Visit note: fabrication shop, thin-wall steel and stainless frames

They weld by hand and can't find welders. They want a six-axis arc welding robot, complete with wire feeder and TIG torch, and we see about 300 a year in shops like theirs. It is a mid-priced product: cost counts, but a drifting arm would come back to us.

What it must do:
- Carry 6 kg at the tool flange, its centre 100 mm ahead of the flange and 100 mm to the side. Reach 1,400 mm from the first axis to the wrist centre.
- Weld seams 700 to 1,200 mm above the floor and 700 to 1,100 mm from its own middle, with the torch pointing straight down.
- Turn through at least 280° about its base, to serve fixtures on both sides.
- Main axes at least 150°/s, wrist axes at least 250°/s.
- Return to a taught point within 0.1 mm either way.
- Run 1.2 mm filler wire from a floor drum, at up to 200 A.

Where it lives: a fenced cell with grinding dust and splashes, IP54. It is anchored to a concrete floor, with its feet inside 700 by 800 mm. Their hoist lifts 250 kg, and everything we deliver for the floor must go up in one lift.

What it must fit: arms also go on existing plinths with four M16 bolts on a 300 mm square. The tool flange is ISO 9409-1-40-4-M6. Our standard cabinet drives it, with six servo channels at 220 V, 24 V supplies and a two-channel stop circuit.

Safety: it must not sink when the power fails, must know its position when power returns, and must stop if the torch hits something.

We have machining, sheet-metal, welding, assembly and paint shops. Castings, forgings, extrusions, mouldings, gears, drives and electrics can all be bought in.

## Design

## Where the seams put the shoulder

With the torch upright, the wrist centre lies 406 mm above the arc and 122 mm nearer the robot. The highest, farthest seam puts it 1,606 mm above the floor and 978 mm out.

The links are 150 mm forward to the shoulder, 600 mm to the elbow, then 120 mm up and 640 mm along the forearm. From the shoulder they span 600 + √(120² + 640²) = 1,251 mm, so the reach is 1,401 mm.

The shoulder is 415 mm above the base. On the floor, that seam would be √(828² + 1,191²) = 1,451 mm away: out of reach. On a 500 mm table it is √(828² + 691²) = 1,078 mm away. So the arm gets a table, and keeps the 300 mm bolt square for existing plinths.

## Carrying the weight out to the torch

| Choice | Taken | Rejected, and why |
|---|---|---|
| Elbow drive | motor at the elbow | parallel link from the shoulder: more bearings and less folding, to save torque we have |
| Shoulder | arm on one side, on the reducer's own bearings | forked shoulder: a second bearing to align |
| Waist | hollow reducer, motor beside it | coaxial motor: blocks the cable way |
| Bend axis | motor 144 mm back in the fork, on a belt | motor on the axis: a 96 mm body out of the fork's side |
| Wire feeder | on the elbow | on the floor: the wire is pushed along the whole arm instead of about 1.3 m |
| Torch hoses | outside | through the forearm: a larger hollow wrist; outside hoses cost roll and twist range |

## What each axis must hold

Estimated masses, to be weighed: lower arm 21 kg, elbow with feeder and its cover 23.6, forearm 6.5, wrist 2. Stretched level, the shoulder holds 9.81 × (21 × 0.3 + 23.6 × 0.65 + 6.5 × 1.1 + 2 × 1.25 + 6 × 1.46) = 393 N m. The tool load lies √(207² + 100²) = 230 mm from the bend axis: 13.5 N m, plus a little for the wrist.

| Axis | Static need, N m | Motor and ratio | Rated / peak, N m | Top speed | Motor rpm |
|---|---|---|---|---|---|
| Waist | none | 2 kW, 97.6 | 480 / 1,200 | 175°/s | 2,850 |
| Shoulder | 393 | 2 kW, 121 | 620 / 1,800 | 175°/s | 3,530 |
| Elbow | 107 | 750 W, 121 | 167 / 412 | 185°/s | 3,730 |
| Roll | 14 | 400 W, 80 | 34 / 74 | 330°/s | 4,400 |
| Bend | 14 | 100 W, 80 | 18 / 43 | 360°/s | 4,800 |
| Twist | 6 | 100 W, 50 | 11 / 23 | 600°/s | 5,000 |

The motors are rated at 3,000 rpm and may run to 5,000, so full speed is for moves between seams. Cycloidal reducers take the three large axes and strain wave units the wrist. Each brings its joint's main bearing. The waist's 97.6 is 32.54 in the reducer times 78/26 in a gear pair.

## Joints, stops and structure

Twelve M10 screws hold the arm on the shoulder carrier: 12 × 32 kN × 0.15 × 50 mm = 2,900 N m of grip against 1,800 peak. With the arm over a corner of the bolt square, that peak puts 1,800 / 0.424 = 4.2 kN on one bolt; with the arm's weight and thrust I count on 6 kN.

The forearm tube is about 74 mm across at its narrowest, with 6.5 mm walls. Even the elbow's whole peak gives 412,000 / 21,700 mm³ = 19 MPa there. Stiffness and castable walls set its size.

Waist, shoulder and elbow have hard stops: a steel dog meets a post in a 9 mm polyurethane sleeve. At the shoulder, 1,800 N m on a 138 mm radius is 13 kN. The post is meant to bend in a full-speed overrun and be replaced, which spares the casting.

## Cables through turning joints

Power and signal trunks, 18 and 13 mm thick, rise through a 36 mm acetal liner in the hollow waist. With 700 mm free, 165° of turn twists them 236° per metre; the cable allows 360°. They end in a junction box behind the waist motor. From there a 28 mm conduit runs through the lower arm to the elbow.

Two 6 mm leads pass the hollow roll reducer. They have 530 mm free for 180°, which is 340° per metre and close to the limit. The twist motor's lead is coiled round the bend axis, so bending only winds it.

## Pieces and processes at 300 a year

| Pieces | Material | Process, and what it asks |
|---|---|---|
| Base | cast iron | sand cast, milled; 3 mm stock, 1° to 1.5° draft |
| Turret | ductile iron | the same; it carries two motors and the shoulder stops |
| Lower arm, elbow housing, roll case, forearm, fork, wrist, fork covers | aluminium A356 | sand cast, milled; iron would weigh 2.7 times as much on the shoulder |
| Waist gears | 16MnCr5 | turned, hobbed, case-hardened |
| Stops, dogs, trunnion, tool flange, cable tube | steel C45 | turned |
| Roll flange, roll sleeve, sensor adapter, lead carrier | aluminium 6061-T6 | turned |
| Junction box, feeder cover, wrist cap, torch clamps | aluminium 6061-T6 | milled, with no tooling |
| Plates, lids, brackets | steel, aluminium or stainless sheet and plate | laser cut, some bent |
| Tube liner, neck ring | acetal | turned |
| Gaskets, wire guide seals, battery board | NBR sheet, FR4 | cut; etched |
| Table | S235 tube and plate | sawn, laser cut, MAG welded |

Die casting would not repay its tools at this volume. Motors, reducers, belts, seals, feeder, collision sensor and torch are bought.

## Building it and opening it again

The waist reducer goes under the turret, and both go onto the base. Then come the shoulder drive, lower arm, elbow with roll case, forearm and wrist. The tool flange gets its dowel on the bench, so no press force passes the last reducer. The harness is drawn in as joints close.

The roll belt is slipped off at a window and drawn out past the rear cover, with the forearm in place. The battery sits behind the connector plate. Notches and pin holes bring each axis back to zero.

Four screws hold the feeder's cover, and rubber plugs close its slots round the wire guides. It opens only with a key, so it needs no switch: wire is threaded and the rolls are set by hand with the power off, and the feed motor runs again only with the cover on.

## Against the brief

| Target | Verdict |
|---|---|
| 6 kg at the stated offset | met statically: shoulder 393 of 620, elbow 107 of 167, bend 14 of 18 N m, on estimated masses; acceleration and motor heat over a work cycle are to be worked out |
| Reach 1,400 mm | met, 1,401 |
| Seam zone, torch down | met; farthest corner 1,078 of 1,251 mm from the shoulder; nearest 469, with the elbow at 57° of 83° |
| Waist 280° | met by the joint, 330°; slack in the hoses from the floor is to be tested |
| Speeds | met; slowest main axis 175°/s for 150, slowest wrist axis 330°/s for 250 |
| Repeat within 0.1 mm | approached from one side: to be tested; from both sides: missed at full reach and, with the waist reducer's full play, in the whole seam zone, see below |
| 1.2 mm wire, 200 A | feeder and torch are rated for it; wire feeding to be tested |
| IP54 | arm has seals and gaskets, to be tested; so has the wire feeder's cover, without which rolls and gears would stand open to dust and splashes, and could also catch fingers |
| Feet inside 700 × 800 mm | met, 517 × 617; the pull on each foot's M12 floor anchor is to be worked out |
| 250 kg hoist | 216 kg by estimate, to be weighed; the turret takes an M12 eyebolt, good for 340 kg; the lifting pose with the table on is to be tested |
| Bolt square, tool flange, cabinet | met: four M16 on 300 mm; four M6 on a 40 mm circle; cabinet: six 220 V motors, but its waist and shoulder channels must be checked for 10 A, 30 A peak |
| Power failure | position: met, battery-backed encoder on every motor, 2.4 Ah / 0.3 mA = 8,000 h; sinking: a brake on every motor, its hold to be tested |
| Torch collision | sensor in the stop circuit; stopping distance to be tested |
| Cost | not costed; to be priced before release |

Weak spots, all still open:
- The waist gears have 0.2 mm of play. At full reach that is 0.2 / 78 / 32.54 × 1,401 = 0.11 mm when a point is approached from the other side, before the reducers' own play, up to an arc minute, or 0.20 mm at 700 mm and 0.32 mm at 1,100 mm. So the cabinet's program must have each point taught with every axis turning the way it will turn there in welding. Where an axis reverses within a seam the play stays, and the shop must say whether 0.1 mm has to hold there too. If so, the waist needs a gear pair and reducer with less play.
- With the torch hoses on, roll and twist keep about half their range, and the bend stops at 70° toward the torch's side, before the torch's boot meets the fork. We must ask the shop if any seam needs more; then the hoses have to be rerouted or, for more bend, the torch set farther from the fork.
- The wrist leads have little twist in reserve and will need planned replacement. The cable's maker must give their life at 340° per metre; if it is short, they need more free length.

design.py (build123d, millimetres) builds the pieces and their assembly, and ends with product, the parts list, where each made piece names the folder of its shop programs. Its other words: bodies: what moves as one, the first standing still; joins: how the copies of a body hold; joints: a tree, each at 0 in the pose drawn; holds_by: the pair that keeps a setting, or hand, or load; couples: gears, screws, belts and cables; cables: drawn only; order: each copy with the way it comes from, and how far; show: about six seconds of the product at work; stands: false if it is held, hung or bolted down; mounted: what a wall, door or bench holds; yearly: how many are made in a year; spec: the ratings, loads, sizes and flows of such a product; drives: what moves each axis; tools: tool points with their payload. Part 1 of 7:

FILE: design.py
"""Six-axis arc welding robot: 6 kg at the flange, 1,400 mm reach, with wire feeder and TIG torch."""

import functools
import math
from bisect import bisect
from itertools import accumulate
from typing import NamedTuple

from build123d import *


# ---------------------------------------------------------------- axes and pose
SHOULDER_X, SHOULDER_Z = 150, 415
ARM_LENGTH = 600
ELBOW_OFFSET = 120
FOREARM_LENGTH = 640
TOOL_FACE = 107
ARM_LEAN, FOREARM_DIP, HAND_DIP = 21, 18.5, 87.5  # from upright, below level, below level

# ---------------------------------------------------------------- shop sizes
STOCK = 3  # on cast faces that are machined
GRINDING_STOCK = 0.1
DRAFT = 1.5
PLAY = 0.04  # comes off every pilot and spigot
PRESS, SLIDE, FLOAT = 0.015, 0.01, 1  # thin bearings, clearance C3: on a ground k5 seat and against its shoulder; the outer ring slides in H7, with room behind it
LEAD = 0.5  # lead-in chamfer
EDGE_BREAK = 0.3  # on cut edges that a hand meets
DIAMOND_LAND, DIAMOND_FLANK, DIAMOND_PRESS = 0.25, 30, 0.02  # diamond pins: share of the diameter that bears, slope of the flats, and the shank's oversize in H7
PITCH = {3: 0.5, 4: 0.7, 5: 0.8, 6: 1, 8: 1.25, 10: 1.5, 12: 1.75, 16: 2}
CLEAR = {3: 3.4, 4: 4.5, 5: 5.5, 6: 6.6, 8: 9, 10: 11, 12: 13.5, 16: 18}
SINK = {3: 6.2, 4: 8, 5: 9.5, 6: 11, 8: 14, 10: 17.5, 12: 20}  # counterbores for cap screws
CAP_HEAD = {3: (5.5, 2.5), 4: (7, 3), 5: (8.5, 4), 6: (10, 5), 8: (13, 6), 10: (16, 8), 12: (18, 10), 16: (24, 14)}  # ISO 4762: head, key
BUTTON_HEAD = {3: (5.7, 1.65, 2), 4: (7.6, 2.2, 2.5), 5: (9.5, 2.75, 3), 6: (10.5, 3.3, 4)}  # ISO 7380: head, height, key
NUT = {4: (7, 3.2), 6: (10, 5.2), 16: (24, 14.8)}  # ISO 4032: across flats, height
WASHER = {4: (4.3, 9, 0.8), 8: (8.4, 16, 1.6), 10: (10.5, 20, 2), 16: (17, 30, 3)}  # ISO 7089
SEALING_RING = {6: (6.2, 10, 1), 10: (10.2, 14, 1)}  # DIN 7603
LUG, EARTH_STUD = (8, 1.6, 14, 4.2), (4, 10)  # lug: width, thickness, reach, tube
LIGHT, SHEET, PLATE, HEAVY, STOUT, THICK = 1.9, 3.04, 4.76, 6.35, 7.94, 9.53  # stock thicknesses
GASKET, GASKET_GAP = 1, 0.8  # as cut, and as squeezed
ZERO_NOTCH, ZERO_GAUGE, BEND_GAUGE = 4, 6, 4  # an axis is at zero where a blade or pin of this size enters both its links


# ---------------------------------------------------------------- bought drives
class Servo(NamedTuple):
    """AC servo motor: square flange with pilot and four screws, then stator, brake and encoder in a row."""
    square: float
    length: float
    pilot: float
    pilot_length: float
    pcd: float
    screw: int
    flange: float
    shaft: float
    shaft_length: float
    key: float  # length of the DIN 6885 key; 0: a flat
    end_screw: int  # tapped centre of the shaft
    bearing: tuple
    sockets: tuple  # threads of the power and the encoder socket, which differ so that their plugs can't be swapped; none: one low plug, and a tapped flange


SERVO_130 = Servo(130, 262, 110, 6, 145, 8, 12, 22, 55, 32, 6, (25, 52, 15), (23, 17))
SERVO_80 = Servo(80, 170, 70, 3, 90, 6, 8, 19, 35, 20, 6, (20, 47, 14), (15, 12))
SERVO_60 = Servo(60, 160, 50, 3, 70, 5, 7, 14, 30, 0, 5, (15, 35, 11), (15, 12))
SERVO_40 = Servo(40, 96, 30, 2.5, 46, 4, 7, 8, 25, 0, 3, (8, 22, 7), ())
SERVO_STATOR, SERVO_BEARING, SERVO_BRAKE, SERVO_CAP, SERVO_ENCODER = (0.14, 0.54), 0.57, (0.70, 0.82), 0.84, (0.87, 0.96)  # shares of the length
SERVO_SOCKETS, SOCKET_HEIGHT, LOW_PLUG = (0.74, 0.92), 12, (6, 12, 14, 56)  # the low plug's socket: height, width, length, from the flange
LOW_PLUG_NOSE, BEND_PLUG, TWIST_PLUG = (8, 10, 4), (6.5, 8), (11, 0)  # width, length, depth; the plugs: height, tail
PLUG_BEND, PLUG_REACH, PLUG_NUT = 0.6, 1.9, 8  # an angled plug's bend and reach, in thread diameters; its nut's length
KEY_WIDTH, KEY_SEAT, KEYWAY, SHAFT_FLAT = 6, 3.5, 2.8, 0.5
INPUT_END = 9  # how far an input gear reaches past the reducer's seat


class Cycloid(NamedTuple):
    """Cycloidal reducer: the case's flange seats on z = 0, the carrier's output face lies at z = out."""
    flange: float
    flange_length: float
    pilot: float
    pilot_length: float
    depth: float
    carrier: float
    out: float
    pcd: float
    count: int
    screw: int
    out_pcd: float
    out_count: int
    out_screw: int
    hub: float  # of the input gear, where the lip seal runs
    bore: float = 0


RV_50C = Cycloid(222, 22, 182, 12, 12, 160, 54, 206, 8, 8, 124, 8, 10, 86, 48)
RV_80E = Cycloid(222, 22, 190, 12, 42, 160, 40, 206, 12, 8, 100, 12, 10, 40)
RV_20E = Cycloid(145, 20, 123, 10, 30, 105, 36, 133, 12, 6, 62, 6, 8, 30)
CARRIER_PROUD, CARRIER_DOWEL = 7, (8, 20)
SHOULDER_CUP, ELBOW_CUP, CUP_ROOM = 180, 117, 2  # bored round the reducers' bodies, and this much deeper


class Wave(NamedTuple):
    """Strain wave unit with its crossed roller bearing: the flange seats on z = 0, the output face lies at z = out."""
    flange: float
    flange_length: float
    body: float
    low: float
    high: float
    output: float
    out: float
    pcd: float
    count: int
    screw: int
    out_pcd: float
    out_count: int
    out_screw: int
    bore: float
    hub: float  # of the input
    hub_end: float


WAVE_20 = Wave(95, 8, 74, -25.5, 15, 62, 19, 84, 12, 3, 46, 8, 4, 26, 34, -31.5)
WAVE_17 = Wave(79, -8, 63, -8, 15, 48, 18.5, 71, 6, 4, 27, 6, 5, 10, 8, -28)
WAVE_17_FLAT = Wave(62, 23, 49, 0, 27, 44, 29, 56, 8, 3, 35, 8, 3, 14, 16, -6)
WAVE_20_BORE, WAVE_20_INPUT_PCD = 21, 27.5
WAIST_RATIO, SHOULDER_RATIO, ELBOW_RATIO, ROLL_RATIO, BEND_RATIO, TWIST_RATIO = 32.54, 121, 121, 80, 80, 50
SEAL_42, SEAL_40, SEAL_30, SEAL_GRIP = (42, 62, 7), (40, 62, 7), (30, 47, 7), 0.2  # DIN 3760: shaft, housing, width; oversize of the rubber case
BEARING_50, BEARING_30 = (50, 65, 7), (30, 42, 7)  # 61810 and 61806
CORD, GLAND_GAP = 2.5, 2  # O-rings, squeezed between a pilot's end and the floor of its bore
BELT_PITCH, BELT_WIDTH, BELT_BACK, BELT_LAND = 3, 9, 0.8, 0.38  # HTD 3M
BELT_TOOTH = [(0.35, 1.1), (0.65, 0.9), (0.85, 0.55), (0.95, 0)]
PULLEY_FACE, PULLEY_RIM, PULLEY_HUB = 10.4, 1.2, 6
RING_PULLEY_COLLAR = (40, 3)  # diameter, length; it centres the pulley on the roll reducer's input hub
ROLL_TEETH, ROLL_CENTRES = 40, 90
BEND_TEETH, BEND_CENTRES, BEND_BELT_Y = 30, 144, 74.4


# ---------------------------------------------------------------- bought clips and connectors
class PClip(NamedTuple):
    """P-clip for a cable of diameter d, which runs along y; its screw stands on +x."""
    d: float
    width: float
    band: float
    bend: float  # of the upper leg
    m: int
    screw: float  # from the cable
    liner: float = 0
    run: float = 0  # of the liner on the lower leg
    arc: float = 0  # and round the loop

    @property
    def height(self):
        return self.d / 2 + self.liner + self.band

    @property
    def legs(self):
        return 2 * self.band + 0.2


class Connector(NamedTuple):
    """Latched crimp connector with two rows of ways: the plug's section, and how far socket and plug reach from the socket's mouth on z = 0."""
    ways: int
    pitch: float
    length: float
    width: float
    socket: float
    plug: float


TRUNK_CLIPS, LEAD_CLIP = (PClip(18, 12, 0.8, 1.5, 5, 15, 1.5, 7.5, 297), PClip(13, 12, 0.8, 1.5, 5, 14, 1.5, 6.2, 290)), PClip(6, 10, 1.2, 1, 4, 11)
POWER_CONNECTOR, SIGNAL_CONNECTOR, LEAD_CONNECTOR = Connector(6, 4.2, 13.8, 9.6, 24, 10), Connector(8, 3, 13, 8.3, 17, 8), Connector(12, 2, 14, 6, 16, 8)
SHROUD, SHROUD_HEIGHT, PANEL_EAR, LEAD_EARS = 1, 7, 2, (23, 9, 2)  # a socket's wall; its mouth over the panel; room of a sprung ear; screwed ears: spacing, behind the mouth, thickness

# ---------------------------------------------------------------- table
TABLE_SIZE, TABLE_TUBE, TABLE_WALL, TABLE_CORNER = (500, 600), 57.15, 3.5, 5
LOW_RAIL_DROP = 380  # from the table's top to that of the lower rails
TABLE_HEIGHT, TABLE_FOOT, TABLE_FOOT_SHIFT, TABLE_FOOT_HOLE, BEARER_X, VENT = 500, 110, 18, 34, 90, 4
FLOOR_PLUG = (-450, -246, 44, 90)  # x, y, diameter, length
DRUM_COUPLER = (-484, -300)  # x, y

# ---------------------------------------------------------------- base
ANCHOR_SQUARE, FOOT_RADIUS, FOOT_HOLLOW, FOOT_HEIGHT = 300, 30, 330, 22
DRUM_RADIUS, DRUM_HEIGHT, DRUM_WALL = 137, 218, 13
DECK_LOW, DECK_TOP = 146, 172
PANEL_Y, PANEL_Z, PANEL_SIZE, PANEL_WINDOW = 140, 82, (146, 110), (116, 82)  # connector panel on the far side
PANEL_SOCKETS, PANEL_SHELLS = [(-28, 18), (28, 18)], (25, 32)  # signals, power; the flange's screws stand on a square of the shell's size
BOARD_AT, BOARD_SIZE, BOARD_SCREWS, BOARD_THICKNESS, STANDOFF = (-26, -23), (56, 30), (48, 22), 1.6, (4.2, 12)
BOARD_CORNER, BOARD_PLUGS = 2, [(21, 0), (-3, -9)]  # the battery's plug and the encoders'
BATTERY_AT, BATTERY, BATTERY_CLIP, BATTERY_HEIGHT = (30, -21), (14.5, 50), 28, 10
CRADLE_JAW, CRADLE_WALL, CRADLE_SQUEEZE, CRADLE_MOUTH = 16, 1.2, 0.3, 13.4
LEVELLING_PCD = 364
FLOOR_PLATE, FLOOR_PLATE_PCD, FLOOR_RECESS = 282, 268, 8
WAIST_BUFFER_Z, WAIST_BUFFER_X, WAIST_STOP_PAD = 195, -132, (16, 48, -122)  # pad inside the drum: thickness, width, x
STOP_SCREW, STOP_SUNK, STOP_LUG = 12, 12, 24  # of posts and dogs: screw, counterbore, radius of the cast lug
BUFFER_D, STOP_POST, STOP_FOOT, DOG_SPIGOT = 42, (24, 30), (34, 4), (22, 6)  # diameter and length; foot and spigot are sunk in the castings
PANEL_EARTH, BASE_EARTH = (0, 2), (44, -44)
DECK_RING, DRAIN_Y, DRAIN_Z, DRAIN_FROM = (100, 2, 1.6), 132, 159, 47  # O-ring: bore, cord, seat
CABLE_TUBE_BORE, CABLE_TUBE_TOP, CABLE_TUBE_FLANGE, CABLE_TUBE_PCD, CABLE_TUBE_RING = 39, 285, (69, 5), 58, (47.5, 1.6)
LINER_BORE, LINER_FLANGE, LINER_PROUD, LINER_PLAY = 36, 6, 4, 0.2
BRACKET_STEM, BRACKET_FOOT, BRACKET_SHELF, TRUNK_CLIP_OFF = (-2, 24), (10, 17), (80, 20), 48  # stem: middle, width; foot: end, screws; the clips' distance from the connector plate

# ---------------------------------------------------------------- turret
TURRET_Z, TURRET_WALL = 222, 13
TURRET_ROWS = [  # z, x from, x to, y from, y to, fullness
    (214, -141, 141, -141, 141, 2), (232, -141, 141, -141, 141, 2), (240, -135, 141, -137, 137, 2.02), (254, -116, 143, -112, 112, 2.15), (275, -91, 158, -96, 96, 2.4),
    (300, -65, 188, -71, 68, 3), (330, -39, 204, -56, 36, 3.6), (370, -7, 200, -53, 28, 4), (415, 27, 190, -52, 14, 4), (450, 52, 180, -50, 12, 4)]
TURRET_ROOM_ROWS = [(258, -80, 126, -88, 34, 2.4), (278, -68, 144, -78, 31, 2.6), (300, -46, 168, -57, 26, 3), (330, -21, 170, -43, 21, 3.4), (360, 3, 150, -40, 15, 3.6)]
BOSS_RADIUS, BOSS_NEAR, BOSS_FAR, BOSS_FLOOR = 120, -60, 20, -2
MOTOR_DECK, MOTOR_PAD, MOTOR_COLUMN = 300, (148, 176), (84, 146)  # width, and end toward the far side
GEAR_MODULE, PINION_TEETH, GEAR_TEETH, GEAR_Z, GEAR_WIDTH, BACKLASH = 2, 26, 78, 244, 16, 0.1
WAIST_MOTOR_Y = GEAR_MODULE * (PINION_TEETH + GEAR_TEETH) / 2
GEAR_ROOM, GEAR_ROOF, GEAR_PCD, GEAR_SPIGOT, PINION_HUB = 168, 264, 72, 3, (40, 10, 24)  # hub: diameter, start, set screw, from the motor
WAIST_DOG_X, WAIST_DOG = 156, (32, 42)  # dogs: diameter, length
DOG_LUG_NOSE, DOG_LUG_ROOT = 239, 261  # heights of the upper corners of the lug, whose slope covers the waist dog's blind hole
SHOULDER_STOP_RADIUS, SHOULDER_STOPS = 138, (161, -96)  # from upright, forward
BOX_PAD_X, BOX_PAD_SIZE = -91, (54, 56)
TRUNK_SEAT_Z, TRUNK_SEAT = 344, 50  # of the grommet that shuts the cable way
CROWN, CROWN_TOP, CROWN_SHIFT = (52, 40, 8), 548, 6  # rib on the shoulder for the eyebolt and the zero hole: width, height, corner
HOSE_HORN, HOSE_PAD_AT, HOSE_PAD = (-26, -112, 292), (80, -32, 524), (22, 44, 5)  # seats of the two hose clamps; pad: width, height, corner
TWIN_CLAMP, TWIN_SPACING = (20, 38, 22), 20  # length, width, height

# ---------------------------------------------------------------- lower arm: x along it, y to its back, z away from the reducers
ARM_Y = BOSS_NEAR - RV_80E.out
ARM_LOBES = [(0, -1, 96, 520), (ARM_LENGTH, 3, 76, 0)]
ARM_ROOT, ARM_TAPER, ARM_PARTING, ARM_EDGE, ARM_WALL = 80, 2, 24, 13, 9  # thickness
ARM_FLOOR = 30
SHOULDER_RECESS = [(0, 0, 73, 0), (104, 12, 43, 0)]
ELBOW_RECESS = [(ARM_LENGTH, 2, 57, 0), (500, 22, 38, 0)]
ARM_ROOM = (146, 484)  # the hollow between the two hubs
ARM_PILOT = 4
SHOULDER_CAP, ELBOW_CAP = 126, 92
ARM_CLAMPS = [(92, 12), (517, 24)]
CLAMP_PLATE, CLAMP_SCREWS, CLAMP_PLATE_SCREWS = (50, 58), 46, [(-17, -21), (17, -21)]
OVALS, OVAL_SIZE, OVAL_SCREWS = [(210, 35), (416, 40)], (30, 66), 46
ARM_HOLDS = [(110, 26), *OVALS, (536, 44)]  # holes that hold it on the mill; the middle two then take the dress clips
ARM_DOGS, ARM_DOG, ARM_DOG_FOOT = [(SHOULDER_STOP_RADIUS, 4), (508, 26)], (30, 36), (48, 6)
ARM_ZEROS = [(121, -21), (515, -13)]  # zero holes of shoulder and elbow
HOSE_D, CLAMP_HEIGHT, CLAMP_TILT, CLAMP_FOOT = 28, 24, 14, 6
DRESS_CLIP, CLIP_HEIGHT, CLIP_BARB = [(-4, 12), (8, 6)], 10, 0.4  # place and size of the current hose and the feeder lead on the far side

# ---------------------------------------------------------------- elbow: x along the forearm, z up from the elbow axis
ELBOW_NEAR, ELBOW_FAR, ELBOW_FLOOR = ARM_Y + RV_20E.out, 8, -12
ELBOW_RADIUS = 80
ELBOW_REAR, ELBOW_FRONT = 18, 130
BARREL_ROWS = [(10, -38, 38, 86, 156, 2.2), (30, -47, 47, 74, 171, 2.3), (60, -54, 54, 64, 179, 2.5), (100, -56, 56, 59, 181, 2.8), (138, -56, 56, 59, 181, 2.8)]
BARREL_MOUTH, BARREL_TAIL = 76, 44
WEB_LOBES = [(0, 0, 74, 260), (108, 74, 18, 0), (66, 80, 22, 0)]
WEB_NEAR, WEB_FAR = -44, 6
ELBOW_STOP_RADIUS, ELBOW_STOPS = 96, (2, 59)  # from the forearm's direction, upward
FEEDER_PADS, FEEDER_PAD_Z, FEEDER_SCREWS = (62, 112), 192, 52
SIDE_PLUG = (100, -56, 148)
REAR_COVER, REAR_COVER_PCD, REAR_SOCKETS = 66, 55, 22
REAR_SOCKET, REAR_SOCKET_NUT = (15, 18, 26), (17, 3)  # thread, collar, length inside; across flats, height

# ---------------------------------------------------------------- roll case and forearm: x along the forearm, from above the elbow axis
CASE_FRONT, ROLL_SEAT = 194, 182
CASE_ROWS = [(ELBOW_FRONT - STOCK, -57, 57, -62, 62, 2.8), (162, -56, 56, -60.5, 60.5, 2.8), (176, -55, 55, -57, 57, 2.1), (CASE_FRONT + 12, -53.4, 53.4, -53.4, 53.4, 2)]
CASE_LOBES, CASE_LOBE_FRONT = [(20, 0, 50, 0), (ROLL_CENTRES - 2, 0, 50, 0)], 166
CASE_SCREW_PCD, CASE_SCREW_SEAT, CASE_DOWELS, CASE_DOWEL, BELT_POCKET, BELT_POCKET_DEPTH = 115, 162, 100, (6, 16), 60, 28
CASE_LUG, CASE_LUG_AT, CASE_LUG_SCREWS = 44, (145, 0, -82), 26
BRIDGE, BRIDGE_Y = (22, 70, 4), 55
BELT_WINDOW, WINDOW_COVER, WINDOW_SCREWS = (52, 52, 18), (58, 44), [(65, 37), (112, 30)]  # cover: straight edge, half height
LOOP_CLAMPS, SPLITTER = [(158, -84, 38), (150, 78, 146)], (-12, 40)  # x, y, heading
ROLL_PLATE, ROLL_PLATE_SLOTS, ROLL_PLATE_SHIFT, ROLL_PLATE_PLAY = (66, 94), (32, 74), 2, 6
TUBE_REAR, TUBE_FRONT = 212, 412
TUBE_PROFILE = [(209, 54), (226, 53), (260, 48.5), (310, 42), (360, 37.2), (385, 37.4), (404, 40.6), (415, 41)]  # x, radius
TUBE_WALL, TUBE_WEB, KEY_HOLE = 6.5, 396, 7.5
ROOT_PCD = 92  # of the screws and the dowel that hold the tube on the roll flange
NECK_BEAD, NOSE_BEAD, BEAD = (385, 38.6), (80, 36.4), (3, 2)  # x and radius; crest and flank
ROLL_FLANGE, ROLL_SPIGOT, ROLL_WEB = 108, 78, 17  # inside
SLEEVE, SLEEVE_COLLAR = (20, 17), (25, 3)
NECK_PCD, NECK_RING, NECK_BORE, NECK_DOWEL, NECK_DOWEL_RADIUS = 44, (34, 10, 20), 24, (4, 12), 34
FORK_THROAT, NECK_SEAT, NECK_SEAT_SIZE = 32, 437, (54, 4)  # the fork's bore, and where the neck screws bear behind it: diameter, height
MARK_X, MARK_PIN = 228, (5, 24)
NECK_ROWS = [(404, -41, 41, -41, 41, 2), (425, -42, 42, -41.5, 41.5, 2), (450, -46, 46, -42.5, 42.5, 2.3), (480, -49, 49, -43, 43, 2.8), (510, -49, 49, -43, 43, 3)]
FORK_RADIUS, FORK_REAR, FORK_SIDE, FORK_GAP, FORK_CROTCH = 45, 494, 53, 38, 538
BEND_MOTOR_X = FOREARM_LENGTH - BEND_CENTRES
FORK_WINDOW, FORK_WALL = (66, 47), 10  # the wall round the bend motor's room
COVER_WALL, COVER_GRIP, CABLE_COVER, BELT_COVER = 4, 9, 29, 33
COVER_SCREWS = [(456, 0), (545, 38), (545, -38), (594, 38), (594, -38)]
NOSE_PCD, NOSE_SCREW_ANGLE, BEND_ZERO_ANGLE = 78, 55, 28  # round the bend axis: two more screws of the cable cover, and the zero hole under it
WRIST_LEAD, LEAD_LANE, LEAD_CLIP_XS, LEAD_CONNECTOR_X = 6, 18, (538, 584), 558  # the leads run side by side under the cable cover
COIL_RADIUS, COIL_QUARTERS, HOOK_RADIUS = 27, 7, 20  # the slack of the twist motor's lead, and its bends from there into the bend axis
BEND_PLATE, BEND_PLATE_SLOTS, BEND_PLATE_SHIFT, BEND_PLATE_PLAY = (56, 70), (26, 59), 6, 4
TRUNNION_FLANGE, TRUNNION_SEAT, TRUNNION_PCD, TRUNNION_BODY, TRUNNION_BORE, TRUNNION_MOUTH = 64, 4, 54, 44, 24, 3
TRUNNION_PLAY, BEND_DOWEL = 0.1, (WAVE_17.bore, 18)
LEAD_CARRIER, LEAD_CARRIER_FLANGE, LEAD_GRIP = (23, 18, 51), (22.5, 5), (10, 0.6)  # outside, bore, end, and the flange's start, from the twist axis; grommet: length, squeeze

# ---------------------------------------------------------------- wrist and torch: x toward the tool, z toward the torch
WRIST_ROWS = [(-50, -34, 34, -37, 37, 3), (-20, -35, 35, -39, 39, 3), (30, -35, 35, -39, 39, 3), (58, -35, 35, -39, 39, 2.3), (70, -35, 35, -37.5, 37.5, 2.05), (82, -35, 35, -35, 35, 2), (103, -34.6, 34.6, -34.6, 34.6, 2)]
WRIST_REAR, WRIST_NOSE, WRIST_FLAT, WRIST_ROOM = -44, 97, 36, 57
WRIST_WEB = (56, 68)
CARRIER_SPOT, CARRIER_SPOT_Z = 7, 29  # spot face for the lead carrier's set screw
WRIST_CAP, WRIST_CAP_SCREWS = (66, 72, 20, 8), (44, 50)  # width, height, corner, thickness
FLANGE_D, FLANGE_PCD, FLANGE_RECESS, RECESS_DEPTH, FLANGE_DOWEL = 50, 40, 25, 6.5, (6, 12)  # ISO 9409-1-40-4-M6
ADAPTER_D, ADAPTER_END, SENSOR_PCD, SENSOR_PILOT, SENSOR_FLANGE = 60, 121, 53, 20, 5
SENSOR_D, SENSOR_LEAD_X, SENSOR_END, BOOT_END, STEM_D = 46, 148, 188, 208, 14
SENSOR_DOWEL, STEM_DOWEL = (3, 8), (4, 24)  # they bring the torch back to its tool point after a refit
BRACKET_X, CLAMP_THICKNESS, CLAMP_WALL, SLIT = 214, 22, 6, 2
TORCH_Z, TORCH_D, TORCH_TOP, CUP_X, CUP_D, CUP_END, TORCH_TIP = 122, 28, 192, 358, 24, 398, 406
BOOT_Z, BOOT_ROWS = 138, [(15, -14, 14, -12, 17, 2), (70, -18, 18, -22, 22, 2.3), (130, -20, 20, -34, 27, 2.8), (180, -20, 20, -38, 30, 3)]
TORCH_KNOB = (128, -16, 116)
GUIDE_CLAMP_X, GUIDE_Z, GUIDE_D, GUIDE_FROM, GUIDE_TO = 254, 89, 10, 180, 305
GUIDE_SLEEVE, GUIDE_COLLAR, CREEPAGE = 14, 20, 6  # the sleeve that insulates the wire guide: diameter, collar, length past the metal
GUIDE_TUBE, GUIDE_STRAIGHT, GUIDE_BEND, GUIDE_ANGLE, GUIDE_TAIL, WIRE_STICKOUT = 4, 54, 45, 44, 12, 13  # swung round, the wire ends 3 from the electrode's axis and 2 past its tip

# ---------------------------------------------------------------- feeder, in the elbow's frame
FEEDER_FROM, FEEDER_TO, FEEDER_TOP, FEEDER_Y, FEEDER_FOOT = -32, 216, 431, -14, 70
FEEDER_BASE_WIDTH, INSULATOR = 124, (20, 16)
INSULATORS = [(x, y) for x in (6, 150) for y in (12, 42)]
WIRE_Z, WIRE_Y, WIRE_IN, WIRE_OUT = 312, -36, -64, 229
FEED_MIDDLE, FEED_ROLLS, FEED_ROLL_TEETH, FEED_GEAR_TEETH, FEED_GEAR_DROP, FEED_AXLE = 64, 72, 18, 21, 15, 14
FEED_FRAME, FEED_POSTS, FEED_KNOB_Z = (134, 240, 358, 36), 154, 344  # frame: width, bottom, top, depth
FEEDER_MOUNTS = [(22, 249), (106, 249), (FEED_MIDDLE, 362)]
FILLER_D, ARM_TONGUE, TENSIONER_DEPTH, TENSIONER_STUD = 1.2, (323, 331), 32.5, 5  # tongue: bottom, top
TENSION_SPRING = (12, 1.6, 12, 5)  # diameter, wire, fitted length, turns; 19 free, so that it presses with 100 N, and each roll with 90 N
FEED_MOTOR_SCREWS, POWER_BLOCK_SCREW = [(52, 395), (114, 371)], (190, 242)
FEEDER_COVER, FEEDER_COVER_Z, FEEDER_COVER_FRONT, FEEDER_COVER_GRIP = (190, 154, 7, 48), 308, 3, 8  # width, height, corner, depth; its middle; front wall; metal under the screws' heads
FEEDER_ROOM, GUIDE_SEAL = [(182, 128, 5), (164, 146, 5)], (20, 6, 0.15)  # two pockets that cross and leave a block for a screw in each corner; the seal's width, thickness, squeeze
FEED_MOTOR, POWER_BLOCK = (60, 408, 70), (40, 30, 48)  # can, its top, gearbox
GUARD_PATH = [(WIRE_IN + 10, WIRE_Z, 36), (-100, 306, 38), (-168, 278, 30), (-220, 249, 22), (-264, 222, 16)]  # x, z, diameter
HOSE_ARM, HOSE_ARM_WIDTH, HOSE_ARM_ROOT, HOSE_ARM_SCREWS = (-90, 0), 36, -13, (-42, -60, -78)
HOSE_EXTENSION, HOSE_RISE, HOSE_TIP_SCREWS = (-32, -96, -126, -172), 18, (-141, -161)

# ---------------------------------------------------------------- junction box, on the turret
BOX_FRONT, BOX_DEPTH, BOX_LOW, BOX_HEIGHT = -70, 66, 368, 98
BOX_WIDTH, BOX_Y, BOX_WALL, BOX_BED, BOX_CORNERS, LID_SCREW_EDGE = 280, 106, 10, 12, (4, 10), 5.5  # corners: outside, inside
TRUNK_ENTRY, LEAD_EXITS, CONDUIT_EXITS = (4, 428), [(-112, 18), (-112, 52)], [(-109, 4), (-109, 48)]
ENTRIES = {"Trunk": (40, BOX_BED, [(7, 18), (-9.5, 13)], 1.3), "Conduit": (35, BOX_WALL, [(0, HOSE_D)], 0.8), "Lead": (25, BOX_WALL, [(4, 10), (-6, 7)], 0.9)}  # hole, wall, place and size of each cable, squeeze
BOX_EARTHS, LID_EARTH = [(40, 446), (64, 446)], (66, 440)
USER_SOCKETS, USER_SOCKET, USER_NUT = [(-10, 438), (16, 419), (42, 400)], (16, 22), (19, 3)
# A shelf across the box's far end carries the connectors, with 20 mm above and below for their wires; the near 100 mm, where all cables enter, stay free
SHELF_Y, SHELF_Z, SHELF_EDGE, SHELF_FOOT = (76, 230), 418, -134, (399, 405)  # ends, top, rear edge; foot: end, screws
SHELF_ROWS, SHELF_FIRST, SHELF_PITCH = (-100, -123), 96, 19  # rows for power and signals; the user sockets come first, then axes 1 to 6
STAND_TOP, STAND_SCREW_Z, STAND_SCREWS = 400, 390, 32
HOLDER_Y, HOLDER_WIDTH, HOLDER_FOOT, HOLDER_ANGLE, HOLDER_LEG = -18, 32, (-96, -137), 42, 66
COUPLING, COUPLING_AXIS, COUPLING_NIPPLE = (50, 30, 34), 25, (-70, 42)
CONDUIT_SLEEVE, CONDUIT_SLEEVE_GRIP = [(-50, 26), (-110, 26), (-250, 16)], 0.3  # place and diameter
COUPLER, COUPLER_CATCH = (18, 34, 13), 2  # diameter, length, depth of its socket; where its catch lies in the nipple's groove

# ---------------------------------------------------------------- frames of the links
FEET = Pos(0, 0, TABLE_HEIGHT)
ARM = FEET * Pos(SHOULDER_X, ARM_Y, SHOULDER_Z) * Rot(0, ARM_LEAN, 0) * Location(Plane((0, 0, 0), x_dir=(0, 0, 1), z_dir=(0, -1, 0)))
ELBOW_AT = Vector(SHOULDER_X, 0, SHOULDER_Z) + Vector(0, 0, ARM_LENGTH).rotate(Axis.Y, ARM_LEAN)
ELBOW = FEET * Pos(ELBOW_AT) * Rot(0, FOREARM_DIP, 0)
FOREARM = ELBOW * Pos(0, 0, ELBOW_OFFSET)
HAND = FOREARM * Pos(FOREARM_LENGTH, 0, 0) * Rot(0, HAND_DIP - FOREARM_DIP, 0)

# ================================================================ features
def facing(way, x=0, y=0, z=0):
    """The face at that point which looks along way. Its own x is the piece's x, or y where it looks along x."""
    normal = [0, 0, 0]
    normal["XYZ".index(way[1])] = int(way[0] + "1")
    return Plane((x, y, z), x_dir=(0, 1, 0) if way[1] == "X" else (1, 0, 0), z_dir=normal)


def circle_of(pcd, count, start=0):
    return [(pcd / 2 * math.cos(a), pcd / 2 * math.sin(a)) for a in (math.radians(start + 360 * k / count) for k in range(count))]


def ring_of(pcd, count):
    """A bolt circle that straddles the x axis."""
    return circle_of(pcd, count, 180 / count)


def corners(across, along, x=0, y=0):
    return [(x + sx * across / 2, y + sy * along / 2) for sx, sy in ((1, 1), (-1, 1), (-1, -1), (1, -1))]


class Holes(NamedTuple):
    """Holes in a face. kind: drill, flat (flat bottom), ream or tap; depth is that of the full size."""
    face: Plane
    spots: list
    d: float
    depth: float
    kind: str = "drill"
    sink: tuple = ()  # a counterbore's diameter and depth
    over: float = 0  # metal that stands above the face
    fine: float = 0  # the pitch of a fine thread
    cone: float = 0  # a countersink's diameter

    @property
    def pitch(self):
        return self.fine or PITCH.get(self.d, 0)

    @property
    def drill(self):
        return {"tap": round(self.d - self.pitch + 0.01, 1), "ream": self.d - 0.2}.get(self.kind, self.d)

    @property
    def drill_depth(self):
        return self.depth + {"tap": 2 * self.pitch, "ream": 1}.get(self.kind, 0)

    def places(self, lift=0):
        return [Location(self.face) * Pos(x, y, lift) for x, y in self.spots]

    def seats(self):
        """Where the heads of screws in these holes bear."""
        return self.places(-self.sink[1] if self.sink else 0)

    def cutters(self):
        tip = 0 if self.kind == "flat" else 0.3 * self.drill
        steps = [(self.sink[0] / 2, self.over), (self.sink[0] / 2, -self.sink[1]), (self.d / 2, -self.sink[1])] if self.sink else [(self.d / 2, self.over)]
        if self.cone:
            steps = [(self.cone / 2 + self.over, self.over), (self.d / 2, (self.d - self.cone) / 2)]
        steps += [(self.d / 2, -self.depth)] + [(self.drill / 2, -self.depth), (self.drill / 2, -self.drill_depth)] * (self.drill != self.d)
        tool = spun([(0, self.over), *steps, (0, -self.drill_depth - tip)])
        return [tool.moved(at) for at in self.places()]


class Pocket(NamedTuple):
    """A milled bore (size: its diameter) or a pocket with round corners (size: length, width, radius), from over above the face to depth below it."""
    face: Plane
    size: object
    depth: float
    over: float = 0
    lead: float = 0
    spots: tuple = ((0, 0),)

    def cutters(self):
        if isinstance(self.size, tuple):
            length, width, r = self.size
            lobes = [(x, y, r, 0) for x, y in dict.fromkeys((x + 0.0, y + 0.0) for x, y in corners(length - 2 * r, width - 2 * r))]
            tool = Solid.extrude(outline(lobes, z=-self.depth), (0, 0, self.depth + self.over))
        else:
            r = self.size / 2
            mouth = [(r, -self.lead), (r + self.lead, 0)] + [(r + self.lead, self.over)] * bool(self.over) if self.lead else [(r, self.over)]
            tool = spun([(0, -self.depth), (r, -self.depth), *mouth, (0, self.over)])
        return [tool.moved(Location(self.face) * Pos(x, y)) for x, y in self.spots]


def tapped(face, spots, m, depth, over=0, fine=0):
    return Holes(face, spots, m, depth, "tap", over=over, fine=fine)


def reamed(face, spots, pin):
    """Holes that take half of that dowel."""
    return Holes(face, spots, pin[0], pin[1] / 2 + 0.5, "ream")


def cleared(face, spots, m, depth, sunk=0, over=0):
    return Holes(face, spots, CLEAR[m], depth, sink=(SINK[m], sunk) if sunk else (), over=over)


def notch(face, x, y, length, depth):
    """A zero notch that points at the face's middle, from a place on one of its axes."""
    return Pocket(face, (*((length, ZERO_NOTCH) if x else (ZERO_NOTCH, length)), ZERO_NOTCH / 2), depth, spots=((x, y),))


def machine(*features):
    """Cuts these features from the part that is being built."""
    for feature in features:
        add(feature.cutters(), mode=Mode.SUBTRACT, clean=False)


def spun(profile):
    """A round body about z from its half section (radius, z)."""
    return Solid.revolve(Face(Wire.make_polygon([(r, 0, z) for r, z in profile])), 360, Axis.Z)


def chamfered(*points):
    """A half section whose corners (radius, z, size) are broken by that size."""
    profile = []
    for before, (r, z, *size), after in zip(points[-1:] + points[:-1], points, points[1:] + points[:1]):
        steps = [(Vector(other[:2]) - Vector(r, z)).normalized() * size[0] for other in (before, after)] if size else [Vector()]
        profile += [(round(r + step.X, 3), round(z + step.Y, 3)) for step in steps]
    return profile


def turn(profile, mode=Mode.ADD, on=Plane.XY):
    """Revolves a half section (radius, z) about the z of that plane, in the part that is being built."""
    revolve(on * Face(Wire.make_polygon([(r, 0, z) for r, z in profile])), Axis(on.origin, on.z_dir), mode=mode)


def rod(d, low, high, mode=Mode.ADD, on=Plane.XY, bore=0):
    turn([(bore / 2, low), (d / 2, low), (d / 2, high), (bore / 2, high)], mode, on)


def outline(lobes, inset=0, z=0):
    """A face bounded by round lobes (x, y, radius, join), anticlockwise. join: 0 for a straight tangent to the next lobe, or the radius of a hollow arc."""
    links = []
    for (x, y, r, join), (x2, y2, r2, _) in zip(lobes, lobes[1:] + lobes[:1]):
        a, b, r, r2 = Vector(x, y, z), Vector(x2, y2, z), r - inset, r2 - inset
        span, way = (b - a).length, (b - a).normalized()
        if join:
            big = join + inset
            out = way.rotate(Axis.Z, -math.degrees(math.acos(((r + big) ** 2 + span**2 - (r2 + big) ** 2) / (2 * (r + big) * span))))
            centre = a + out * (r + big)
            p, q = a + out * r, b + (centre - b).normalized() * r2
            links.append((p, q, Edge.make_three_point_arc(p, centre + ((p + q) / 2 - centre).normalized() * big, q)))
        else:
            out = way.rotate(Axis.Z, -math.degrees(math.acos((r - r2) / span)))
            links.append((a + out * r, b + out * r2, Edge.make_line(a + out * r, b + out * r2)))
    rounds = [Edge.make_tangent_arc(before[1], before[2].tangent_at(1), after[0]) for before, after in zip(links, links[1:] + links[:1])]
    return Face(Wire([edge for link, arc in zip(links, rounds) for edge in (link[2], arc)]))


def slab(lobes, low, parting, high, edges=(0, 0), inset=0, taper=0, on=Plane.XY):
    """A cast plate of that outline, with draft both ways from the parting and round edges below and above. taper: degrees by which its top falls along x."""
    with BuildPart() as cast:
        for end in {low, high + 10 * taper} - {parting}:
            extrude(outline(lobes, inset, parting), abs(end - parting), dir=(0, 0, end - parting), taper=DRAFT)
        if taper:
            split(bisect_by=Plane(Pos(0, 0, high) * Rot(0, taper, 0)), keep=Keep.BOTTOM)
        for side, radius in zip((0, -1), edges):
            if radius:
                fillet(cast.faces().filter_by(GeomType.PLANE).filter_by(lambda f: abs(f.normal_at().Z) > 0.9).sort_by(Axis.Z)[side].edges(), radius)
    return on * cast.part.solid()


def boss(radius, low, parting, high, on):
    """A round cast boss with draft both ways from the parting."""
    lean = math.tan(math.radians(DRAFT))
    return on * spun([(0, low), *((radius - lean * abs(z - parting), z) for z in sorted({low, parting, high})), (0, high)])


def bead(x, radius):
    """Adds a low cast ring round the x axis."""
    crest, flank = BEAD[0] / 2, BEAD[1]
    turn([(0, x - crest - flank), (radius - flank, x - crest - flank), (radius, x - crest), (radius, x + crest), (radius - flank, x + crest + flank), (0, x + crest + flank)], on=facing("+X"))


def ridge(face, pull):
    """All that lies beyond a face which stands along the pull: the face keeps its stock, and gets draft both ways from its origin."""
    reach, rise = 250, 250 * math.tan(math.radians(DRAFT))
    across = Plane(face.origin, x_dir=pull, z_dir=Vector(pull).cross(face.z_dir))
    return Solid.extrude(across * Face(Wire.make_polygon([(0, 0, -reach), (reach, -rise, -reach), (reach, 60, -reach), (-reach, 60, -reach), (-reach, -rise, -reach)])), across.z_dir * 2 * reach)


def section(x, y0, y1, z0, z1, n, mid, slope):
    """The outline across X at x: y0 to y1 wide at height mid, z0 to z1 high. n: 2 an ellipse, 3 full, 6 nearly square. Both halves lean in from mid by slope, the draft."""
    y, half, edges = (y0 + y1) / 2, (y1 - y0) / 2, []
    for high in (z1 - mid, z0 - mid):
        lean = slope * abs(high)
        turns = [k * math.pi / 400 for k in range(401)]
        rise = [abs(math.sin(t)) ** (2 / n) if 0 < k < 400 else 0 for k, t in enumerate(turns)]
        fine = [Vector(x, y + (half - lean * r) * math.copysign(abs(math.cos(t)) ** (2 / n), math.cos(t)), mid + high * r) for t, r in zip(turns, rise)]
        run = [0, *accumulate((b - a).length for a, b in zip(fine, fine[1:]))]
        spots = [(bisect(run, s := run[-1] * k / 12) - 1, s) for k in range(1, 12)]
        points = [fine[0], *(fine[i] + (fine[i + 1] - fine[i]) * ((s - run[i]) / (run[i + 1] - run[i])) for i, s in spots), fine[-1]]
        ways = [Vector(0, -lean, way * high).normalized() * (run[-1] / 12) for way in (1, -1)]
        edges.append(Edge.make_spline(points, ways, parameters=list(range(13)), scale=False))
    return Wire(edges)


def even(rows, count):
    """Rows at even steps, on curves that pass through the given ones and never overshoot them."""
    steps = [b[0] - a[0] for a, b in zip(rows, rows[1:])]
    rates = [[(v - u) / h for u, v in zip(a, b)] for a, b, h in zip(rows, rows[1:], steps)]
    slopes = [rates[0], *([2 * p * q / (p + q) if p * q > 0 else 0 for p, q in zip(a, b)] for a, b in zip(rates, rates[1:])), rates[-1]]
    for i in range(count):
        s, k = i * sum(steps) / (count - 1), 0
        while k < len(steps) - 1 and s > steps[k]:
            s, k = s - steps[k], k + 1
        t, h = s / steps[k], steps[k]
        yield [(1 + 2 * t) * (1 - t) ** 2 * a + t * (1 - t) ** 2 * h * p + t * t * (3 - 2 * t) * b + t * t * (t - 1) * h * q for a, b, p, q in zip(rows[k], rows[k + 1], slopes[k], slopes[k + 1])]


def flowing(rows, pull="Z", wall=0, at=Plane.XY, count=14):
    """A smooth solid along X through rows (x, y0, y1, z0, z1, fullness), parted at 0 across the pull. With wall: the room inside it."""
    if pull == "Y":
        rows, at = [(x, -z1, -z0, y0, y1, n) for x, y0, y1, z0, z1, n in rows], Plane(Location(at) * Rot(-90, 0, 0))
    slope = math.tan(math.radians(DRAFT)) * (pull != "X")
    return Solid.make_loft([at * section(x, y0 + wall, y1 - wall, z0 + wall, z1 - wall, n, 0, slope) for x, y0, y1, z0, z1, n in even(rows, count)])


def rounded(length, width, r, x=0, y=0):
    """The lobes of a rectangle with round corners."""
    return [(u, v, r, 0) for u, v in corners(length - 2 * r, width - 2 * r, x, y)]


def block(x, y, z, mode=Mode.ADD, r=0, along=Axis.Z):
    """A block between those pairs of coordinates; r rounds its edges along that axis."""
    (x0, x1), (y0, y1), (z0, z1) = sorted(x), sorted(y), sorted(z)
    box = Solid.make_box(x1 - x0, y1 - y0, z1 - z0, Plane((x0, y0, z0)))
    add(box.fillet(r, box.edges().filter_by(along)) if r else box, mode=mode)


def plate(lobes, thickness, on=Plane.XY, mode=Mode.ADD):
    extrude(on * outline(lobes), thickness, dir=on.z_dir, mode=mode)


def hexagon(across, low, high, mode=Mode.ADD):
    extrude(Face(Wire.make_polygon([(x, y, low) for x, y in circle_of(across / math.cos(math.pi / 6), 6)])), high - low, dir=(0, 0, 1), mode=mode)


class Strip(NamedTuple):
    """A bent strip: the corners of its middle line in that plane, its width across the plane, and its inside bend radius."""
    on: Plane
    points: list
    width: float
    thickness: float
    radius: float


def fold(strip, corner=0):
    """Adds the strip to the part that is being built; corner rounds its four corners."""
    with BuildPart() as bent:
        with BuildSketch(strip.on):
            with BuildLine():
                FilletPolyline(*strip.points, radius=strip.radius + strip.thickness / 2)
            trace(line_width=strip.thickness)
        extrude(amount=strip.width / 2, both=True)
        if corner:
            ends = [strip.on.from_local_coords((*point, side * strip.width / 2)) for point in (strip.points[0], strip.points[-1]) for side in (1, -1)]
            fillet([bent.edges().sort_by_distance(end)[0] for end in ends], corner)
    add(bent.part)


def teeth(count, bore, low, high):
    """Adds a ring of 20 degree involute teeth, the first of them on the x axis."""
    pitch = GEAR_MODULE * count / 2
    base, root, tip = pitch * math.cos(math.radians(20)), pitch - 1.25 * GEAR_MODULE, pitch + GEAR_MODULE
    roll = lambda r: math.tan(a := math.acos(min(base / r, 1))) - a
    half = lambda r: (math.pi * GEAR_MODULE / 2 - BACKLASH) / (2 * pitch) + roll(pitch) - roll(r)
    start = max(base, root)
    edges = []
    for k in range(count):
        at = lambda r, side, k=k: Vector(r, 0, 0).rotate(Axis.Z, 360 * k / count + side * math.degrees(half(r)))
        flank = (start, (start + tip) / 2, tip)
        edges += [Edge.make_three_point_arc(*(at(r, side) for r in flank)) for side in (-1, 1)]
        edges += [Edge.make_line(at(root, side), at(start, side)) for side in (-1, 1) if start > root]
        edges += [Edge.make_three_point_arc(at(tip, -1), at(tip, 0), at(tip, 1)), Edge.make_line(at(root, 1), at(root, -1, k + 1))]
    extrude(Pos(0, 0, low) * Face(Wire(edges), [Wire.make_circle(bore / 2)]), high - low, dir=(0, 0, 1))


UPRIGHT = Plane((0, 0, 0), x_dir=(0, 0, 1), z_dir=(0, 1, 0))  # rows that run along z, parted across y
SIDE = Plane.XZ  # x and z of the piece, seen from the near side
ALONG = facing("+X")
CENTRE = [(0, 0)]


# ================================================================ base
FOOT = facing("-Z")
DECK = facing("+Z", z=TURRET_Z - RV_50C.out)
PANEL = facing("+Y", y=PANEL_Y, z=PANEL_Z)
WAIST_STOP = facing("-X", x=WAIST_BUFFER_X, z=WAIST_BUFFER_Z)
BASE_SOLE = Pocket(FOOT, (380, 380, 10), 0, over=STOCK + 1)
BASE_UNDERSIDE = Pocket(facing("-Z", z=DECK_LOW), 156, 0, over=STOCK + 1)
BASE_CARRIER_HOLES = cleared(BASE_UNDERSIDE.face, ring_of(RV_50C.out_pcd, RV_50C.out_count), RV_50C.out_screw, DECK_TOP - DECK_LOW)
BASE_TUBE_HOLES = tapped(BASE_UNDERSIDE.face, ring_of(CABLE_TUBE_PCD, 4), 4, 9)
BASE_TUBE_RING = Pocket(BASE_UNDERSIDE.face, *CABLE_TUBE_RING)
BASE_RIM = Pocket(facing("+Z", z=DRUM_HEIGHT), 290, 0, over=STOCK + 1)
BASE_DECK = Pocket(facing("+Z", z=DECK_TOP), 186, 0, over=STOCK + 1)
BASE_PILOT = Pocket(BASE_DECK.face, RV_50C.carrier, DECK_TOP - DECK.origin.Z, lead=LEAD)
BASE_TUBE_BORE = Pocket(DECK, SEAL_42[0], DECK.origin.Z - DECK_LOW + 1)
BASE_DOWEL_HOLE = reamed(DECK, [(RV_50C.out_pcd / 2, 0)], CARRIER_DOWEL)
BASE_ANCHORS = cleared(facing("+Z", z=FOOT_HEIGHT - 2), corners(ANCHOR_SQUARE, ANCHOR_SQUARE), 16, FOOT_HEIGHT)
BASE_ANCHOR_SEATS = Holes(BASE_ANCHORS.face, BASE_ANCHORS.spots, 34, 0, "flat", over=4)
BASE_PANEL = Pocket(PANEL, (PANEL_SIZE[0] + 36, PANEL_SIZE[1] + 10, 10), 0, over=8, spots=((0, -3),))
BASE_WINDOW = Pocket(PANEL, (*PANEL_WINDOW, 10), 36)
BASE_PANEL_HOLES = tapped(PANEL, corners(PANEL_SIZE[0] - 16, PANEL_SIZE[1] - 14), 5, 11)
BASE_STOP_SEAT = Pocket(WAIST_STOP, BUFFER_D + 2, 0, over=4)
BASE_STOP_BORE = Pocket(WAIST_STOP, *STOP_FOOT)
BASE_STOP_HOLE = tapped(WAIST_STOP.offset(-STOP_FOOT[1]), CENTRE, STOP_SCREW, 18)
BASE_FLOOR_SEAT = Pocket(FOOT, FLOOR_PLATE + 2, FLOOR_RECESS)
BASE_FLOOR_HOLES = tapped(FOOT.offset(-FLOOR_RECESS), ring_of(FLOOR_PLATE_PCD, 8), 5, 10)
BASE_LEVELLING_HOLES = tapped(FOOT, ring_of(LEVELLING_PCD, 4), 8, FOOT_HEIGHT + 3)
BASE_ZERO = notch(BASE_RIM.face, 0, DRUM_RADIUS - 4, 16, 3)
BASE_EARTH_HOLE = tapped(BASE_UNDERSIDE.face, [BASE_EARTH], 4, 9)
BASE_DECK_RING = Pocket(DECK, DECK_RING[0] + 2 * DECK_RING[1], DECK_RING[2])
BASE_DRAIN_SEAT = Pocket(facing("+Y", y=DRAIN_Y, z=DRAIN_Z), 20, 0, over=6)
BASE_DRAIN_PLUG = tapped(BASE_DRAIN_SEAT.face, CENTRE, 10, 10, fine=1)
BASE_DRAIN = Holes(BASE_DRAIN_SEAT.face, CENTRE, BASE_DRAIN_PLUG.drill, DRAIN_Y - DRAIN_FROM + 2)  # the waist's grease leaves here
BASE_DRAIN_LINK = Holes(DECK, [(0, DRAIN_FROM)], 5, DECK.origin.Z - DRAIN_Z)

@functools.cache
def base_skin():
    top, foot, inner = DRUM_HEIGHT + STOCK, DRUM_RADIUS + 1, DRUM_RADIUS - DRUM_WALL
    with BuildPart() as base:
        add(slab([(x, y, FOOT_RADIUS, FOOT_HOLLOW) for x, y in corners(ANCHOR_SQUARE, ANCHOR_SQUARE)], -STOCK, -STOCK, FOOT_HEIGHT, (0, 4)))
        with BuildSketch(Plane.XZ) as drum:
            Polygon((0, 10), (foot + 9, 10), (foot + 8.5, FOOT_HEIGHT + 1), (foot - 1, FOOT_HEIGHT + 5), (foot - 4.5, top), (0, top), align=None)
            fillet(drum.vertices().sort_by_distance((foot - 1, FOOT_HEIGHT + 5))[0], 10)
        revolve(axis=Axis.Z)
        add(slab(rounded(PANEL_SIZE[0] + 12, 66, 8, 0, PANEL_Y - 27), 10, 10, PANEL_Z + PANEL_SIZE[1] / 2 + 2, (0, 4)))
        with BuildSketch(Plane.XZ) as room:  # for the reducer
            Polygon((0, top), (0, DECK_TOP + STOCK), (88, DECK_TOP + STOCK), (92, DECK_TOP - 4), (inner - 6, DECK_TOP - 4), (inner - 4.5, top), align=None)
            fillet(room.vertices().sort_by_distance((inner, DECK_TOP))[0], 6)
        revolve(axis=Axis.Z, mode=Mode.SUBTRACT)
        add(slab(rounded(*WAIST_STOP_PAD[:2], 6, WAIST_STOP_PAD[2]), DECK_TOP - 6, DECK_TOP - 6, top))
    return base.part


@functools.cache
def base_core():
    """The room for the cables, under the deck."""
    inner = DRUM_RADIUS - DRUM_WALL
    with BuildPart() as core:
        with BuildSketch(Plane.XZ) as room:
            Polygon((0, -35), (inner, -35), (inner + 2, -STOCK), (inner - 2, DECK_LOW + 4), (80, DECK_LOW + 4), (72, DECK_LOW - STOCK), (0, DECK_LOW - STOCK), align=None)
            fillet(room.vertices().sort_by_distance((inner, DECK_LOW))[0], 6)
        revolve(axis=Axis.Z)
    return core.part


def make_base():
    with BuildPart() as base:
        add(base_skin())
        add(base_core(), mode=Mode.SUBTRACT)
        machine(BASE_SOLE, BASE_UNDERSIDE, BASE_RIM, BASE_DECK, BASE_PILOT, BASE_TUBE_BORE, BASE_TUBE_RING, BASE_CARRIER_HOLES, BASE_DOWEL_HOLE, BASE_TUBE_HOLES)
        machine(BASE_ANCHOR_SEATS, BASE_ANCHORS, BASE_PANEL, BASE_WINDOW, BASE_PANEL_HOLES, BASE_STOP_SEAT, BASE_STOP_BORE, BASE_STOP_HOLE)
        machine(BASE_EARTH_HOLE, BASE_DECK_RING, BASE_DRAIN_SEAT, BASE_DRAIN_PLUG, BASE_DRAIN, BASE_DRAIN_LINK, BASE_FLOOR_SEAT, BASE_FLOOR_HOLES, BASE_LEVELLING_HOLES, BASE_ZERO)
    return base.part


# ================================================================ turret
WAIST_SEAT = facing("-Z", z=TURRET_Z)
WAIST_MOTOR = facing("+Z", y=WAIST_MOTOR_Y, z=MOTOR_DECK)
SHOULDER_SEAT = facing("-Y", SHOULDER_X, BOSS_NEAR, SHOULDER_Z)
SHOULDER_MOTOR = facing("+Y", SHOULDER_X, BOSS_FAR, SHOULDER_Z)
GEAR_BEARING_Z = GEAR_ROOF + 2
SHOULDER_STOP_SPOTS = [(SHOULDER_STOP_RADIUS * math.sin(math.radians(a)), SHOULDER_STOP_RADIUS * math.cos(math.radians(a))) for a in SHOULDER_STOPS]
TURRET_SOLE = Pocket(WAIST_SEAT, (380, 320, 10), 0, over=10)
TURRET_PILOT = Pocket(WAIST_SEAT, RV_50C.pilot, RV_50C.pilot_length + GLAND_GAP, lead=1)
TURRET_BEARING_FACE = Pocket(facing("-Z", z=GEAR_BEARING_Z), 84, 0, over=6)
TURRET_BEARING = Pocket(TURRET_BEARING_FACE.face, BEARING_50[1] + SLIDE, BEARING_50[2] + FLOAT, lead=LEAD)
TURRET_TUBE_SEAL = Pocket(TURRET_BEARING_FACE.face, SEAL_42[1], BEARING_50[2] + FLOAT + SEAL_42[2])
TURRET_TUBE_ROOM = Pocket(TURRET_BEARING_FACE.face, SEAL_42[0] + 4, 25)
TURRET_CASE_HOLES = tapped(WAIST_SEAT, ring_of(RV_50C.pcd, RV_50C.count), RV_50C.screw, 15)
TURRET_DOG_BORE = Pocket(WAIST_SEAT, *DOG_SPIGOT, spots=((WAIST_DOG_X, 0),))
TURRET_DOG_HOLE = tapped(WAIST_SEAT.offset(-DOG_SPIGOT[1]), TURRET_DOG_BORE.spots, STOP_SCREW, 17)
TURRET_ZERO = notch(WAIST_SEAT, 0, -DRUM_RADIUS, 24, 3)
TURRET_TRUNK_SEAT = Holes(facing("+Z", z=TRUNK_SEAT_Z), CENTRE, TRUNK_SEAT, 0, "flat", over=5)
TURRET_TRUNK_HOLE = Holes(TURRET_TRUNK_SEAT.face, CENTRE, ENTRIES["Trunk"][0], ENTRIES["Trunk"][1] + 3, "flat")
TURRET_CROWN = Pocket(facing("+Z", SHOULDER_X, z=CROWN_TOP), (CROWN[0] + 24, 36, 10), 0, over=STOCK + 1, spots=((CROWN_SHIFT, 0),))
TURRET_EYE_HOLE = tapped(TURRET_CROWN.face, CENTRE, 12, 24)  # for a DIN 580 eyebolt M12, which lifts 340 kg
TURRET_DECK = Pocket(WAIST_MOTOR, (166, 154, 8), 0, over=32, spots=((0, 9),))
TURRET_DECK_PILOT = Pocket(WAIST_MOTOR, SERVO_130.pilot, SERVO_130.pilot_length + GLAND_GAP, lead=LEAD)
TURRET_PINION_ROOM = Pocket(WAIST_MOTOR, GEAR_MODULE * (PINION_TEETH + 4), MOTOR_DECK - GEAR_Z + 3)
TURRET_DECK_HOLES = tapped(WAIST_MOTOR, ring_of(SERVO_130.pcd, 4), SERVO_130.screw, 23)
TURRET_BOX_PAD = Pocket(facing("+Z", BOX_PAD_X, 0, MOTOR_DECK), (BOX_PAD_SIZE[0] + 16, BOX_PAD_SIZE[1] + 40, 10), 0, over=14, spots=((-4, 0),))
TURRET_BOX_HOLES = tapped(TURRET_BOX_PAD.face, [(-6, -STAND_SCREWS / 2), (-6, STAND_SCREWS / 2)], 6, 12)
TURRET_PLUG_SEAT = Pocket(facing("+Y", y=MOTOR_COLUMN[1], z=GEAR_Z + 12), 26, 0, over=5)
TURRET_PLUG_HOLE = tapped(TURRET_PLUG_SEAT.face, CENTRE, 10, 14, fine=1)
TURRET_NEAR_FACE = Pocket(SHOULDER_SEAT, 2 * BOSS_RADIUS + 2, 0, over=30)
TURRET_STOP_SEATS = Pocket(SHOULDER_SEAT, 2 * STOP_LUG + 8, 0, over=30, spots=tuple(SHOULDER_STOP_SPOTS))
TURRET_STOP_BORES = Pocket(SHOULDER_SEAT, *STOP_FOOT, spots=TURRET_STOP_SEATS.spots)
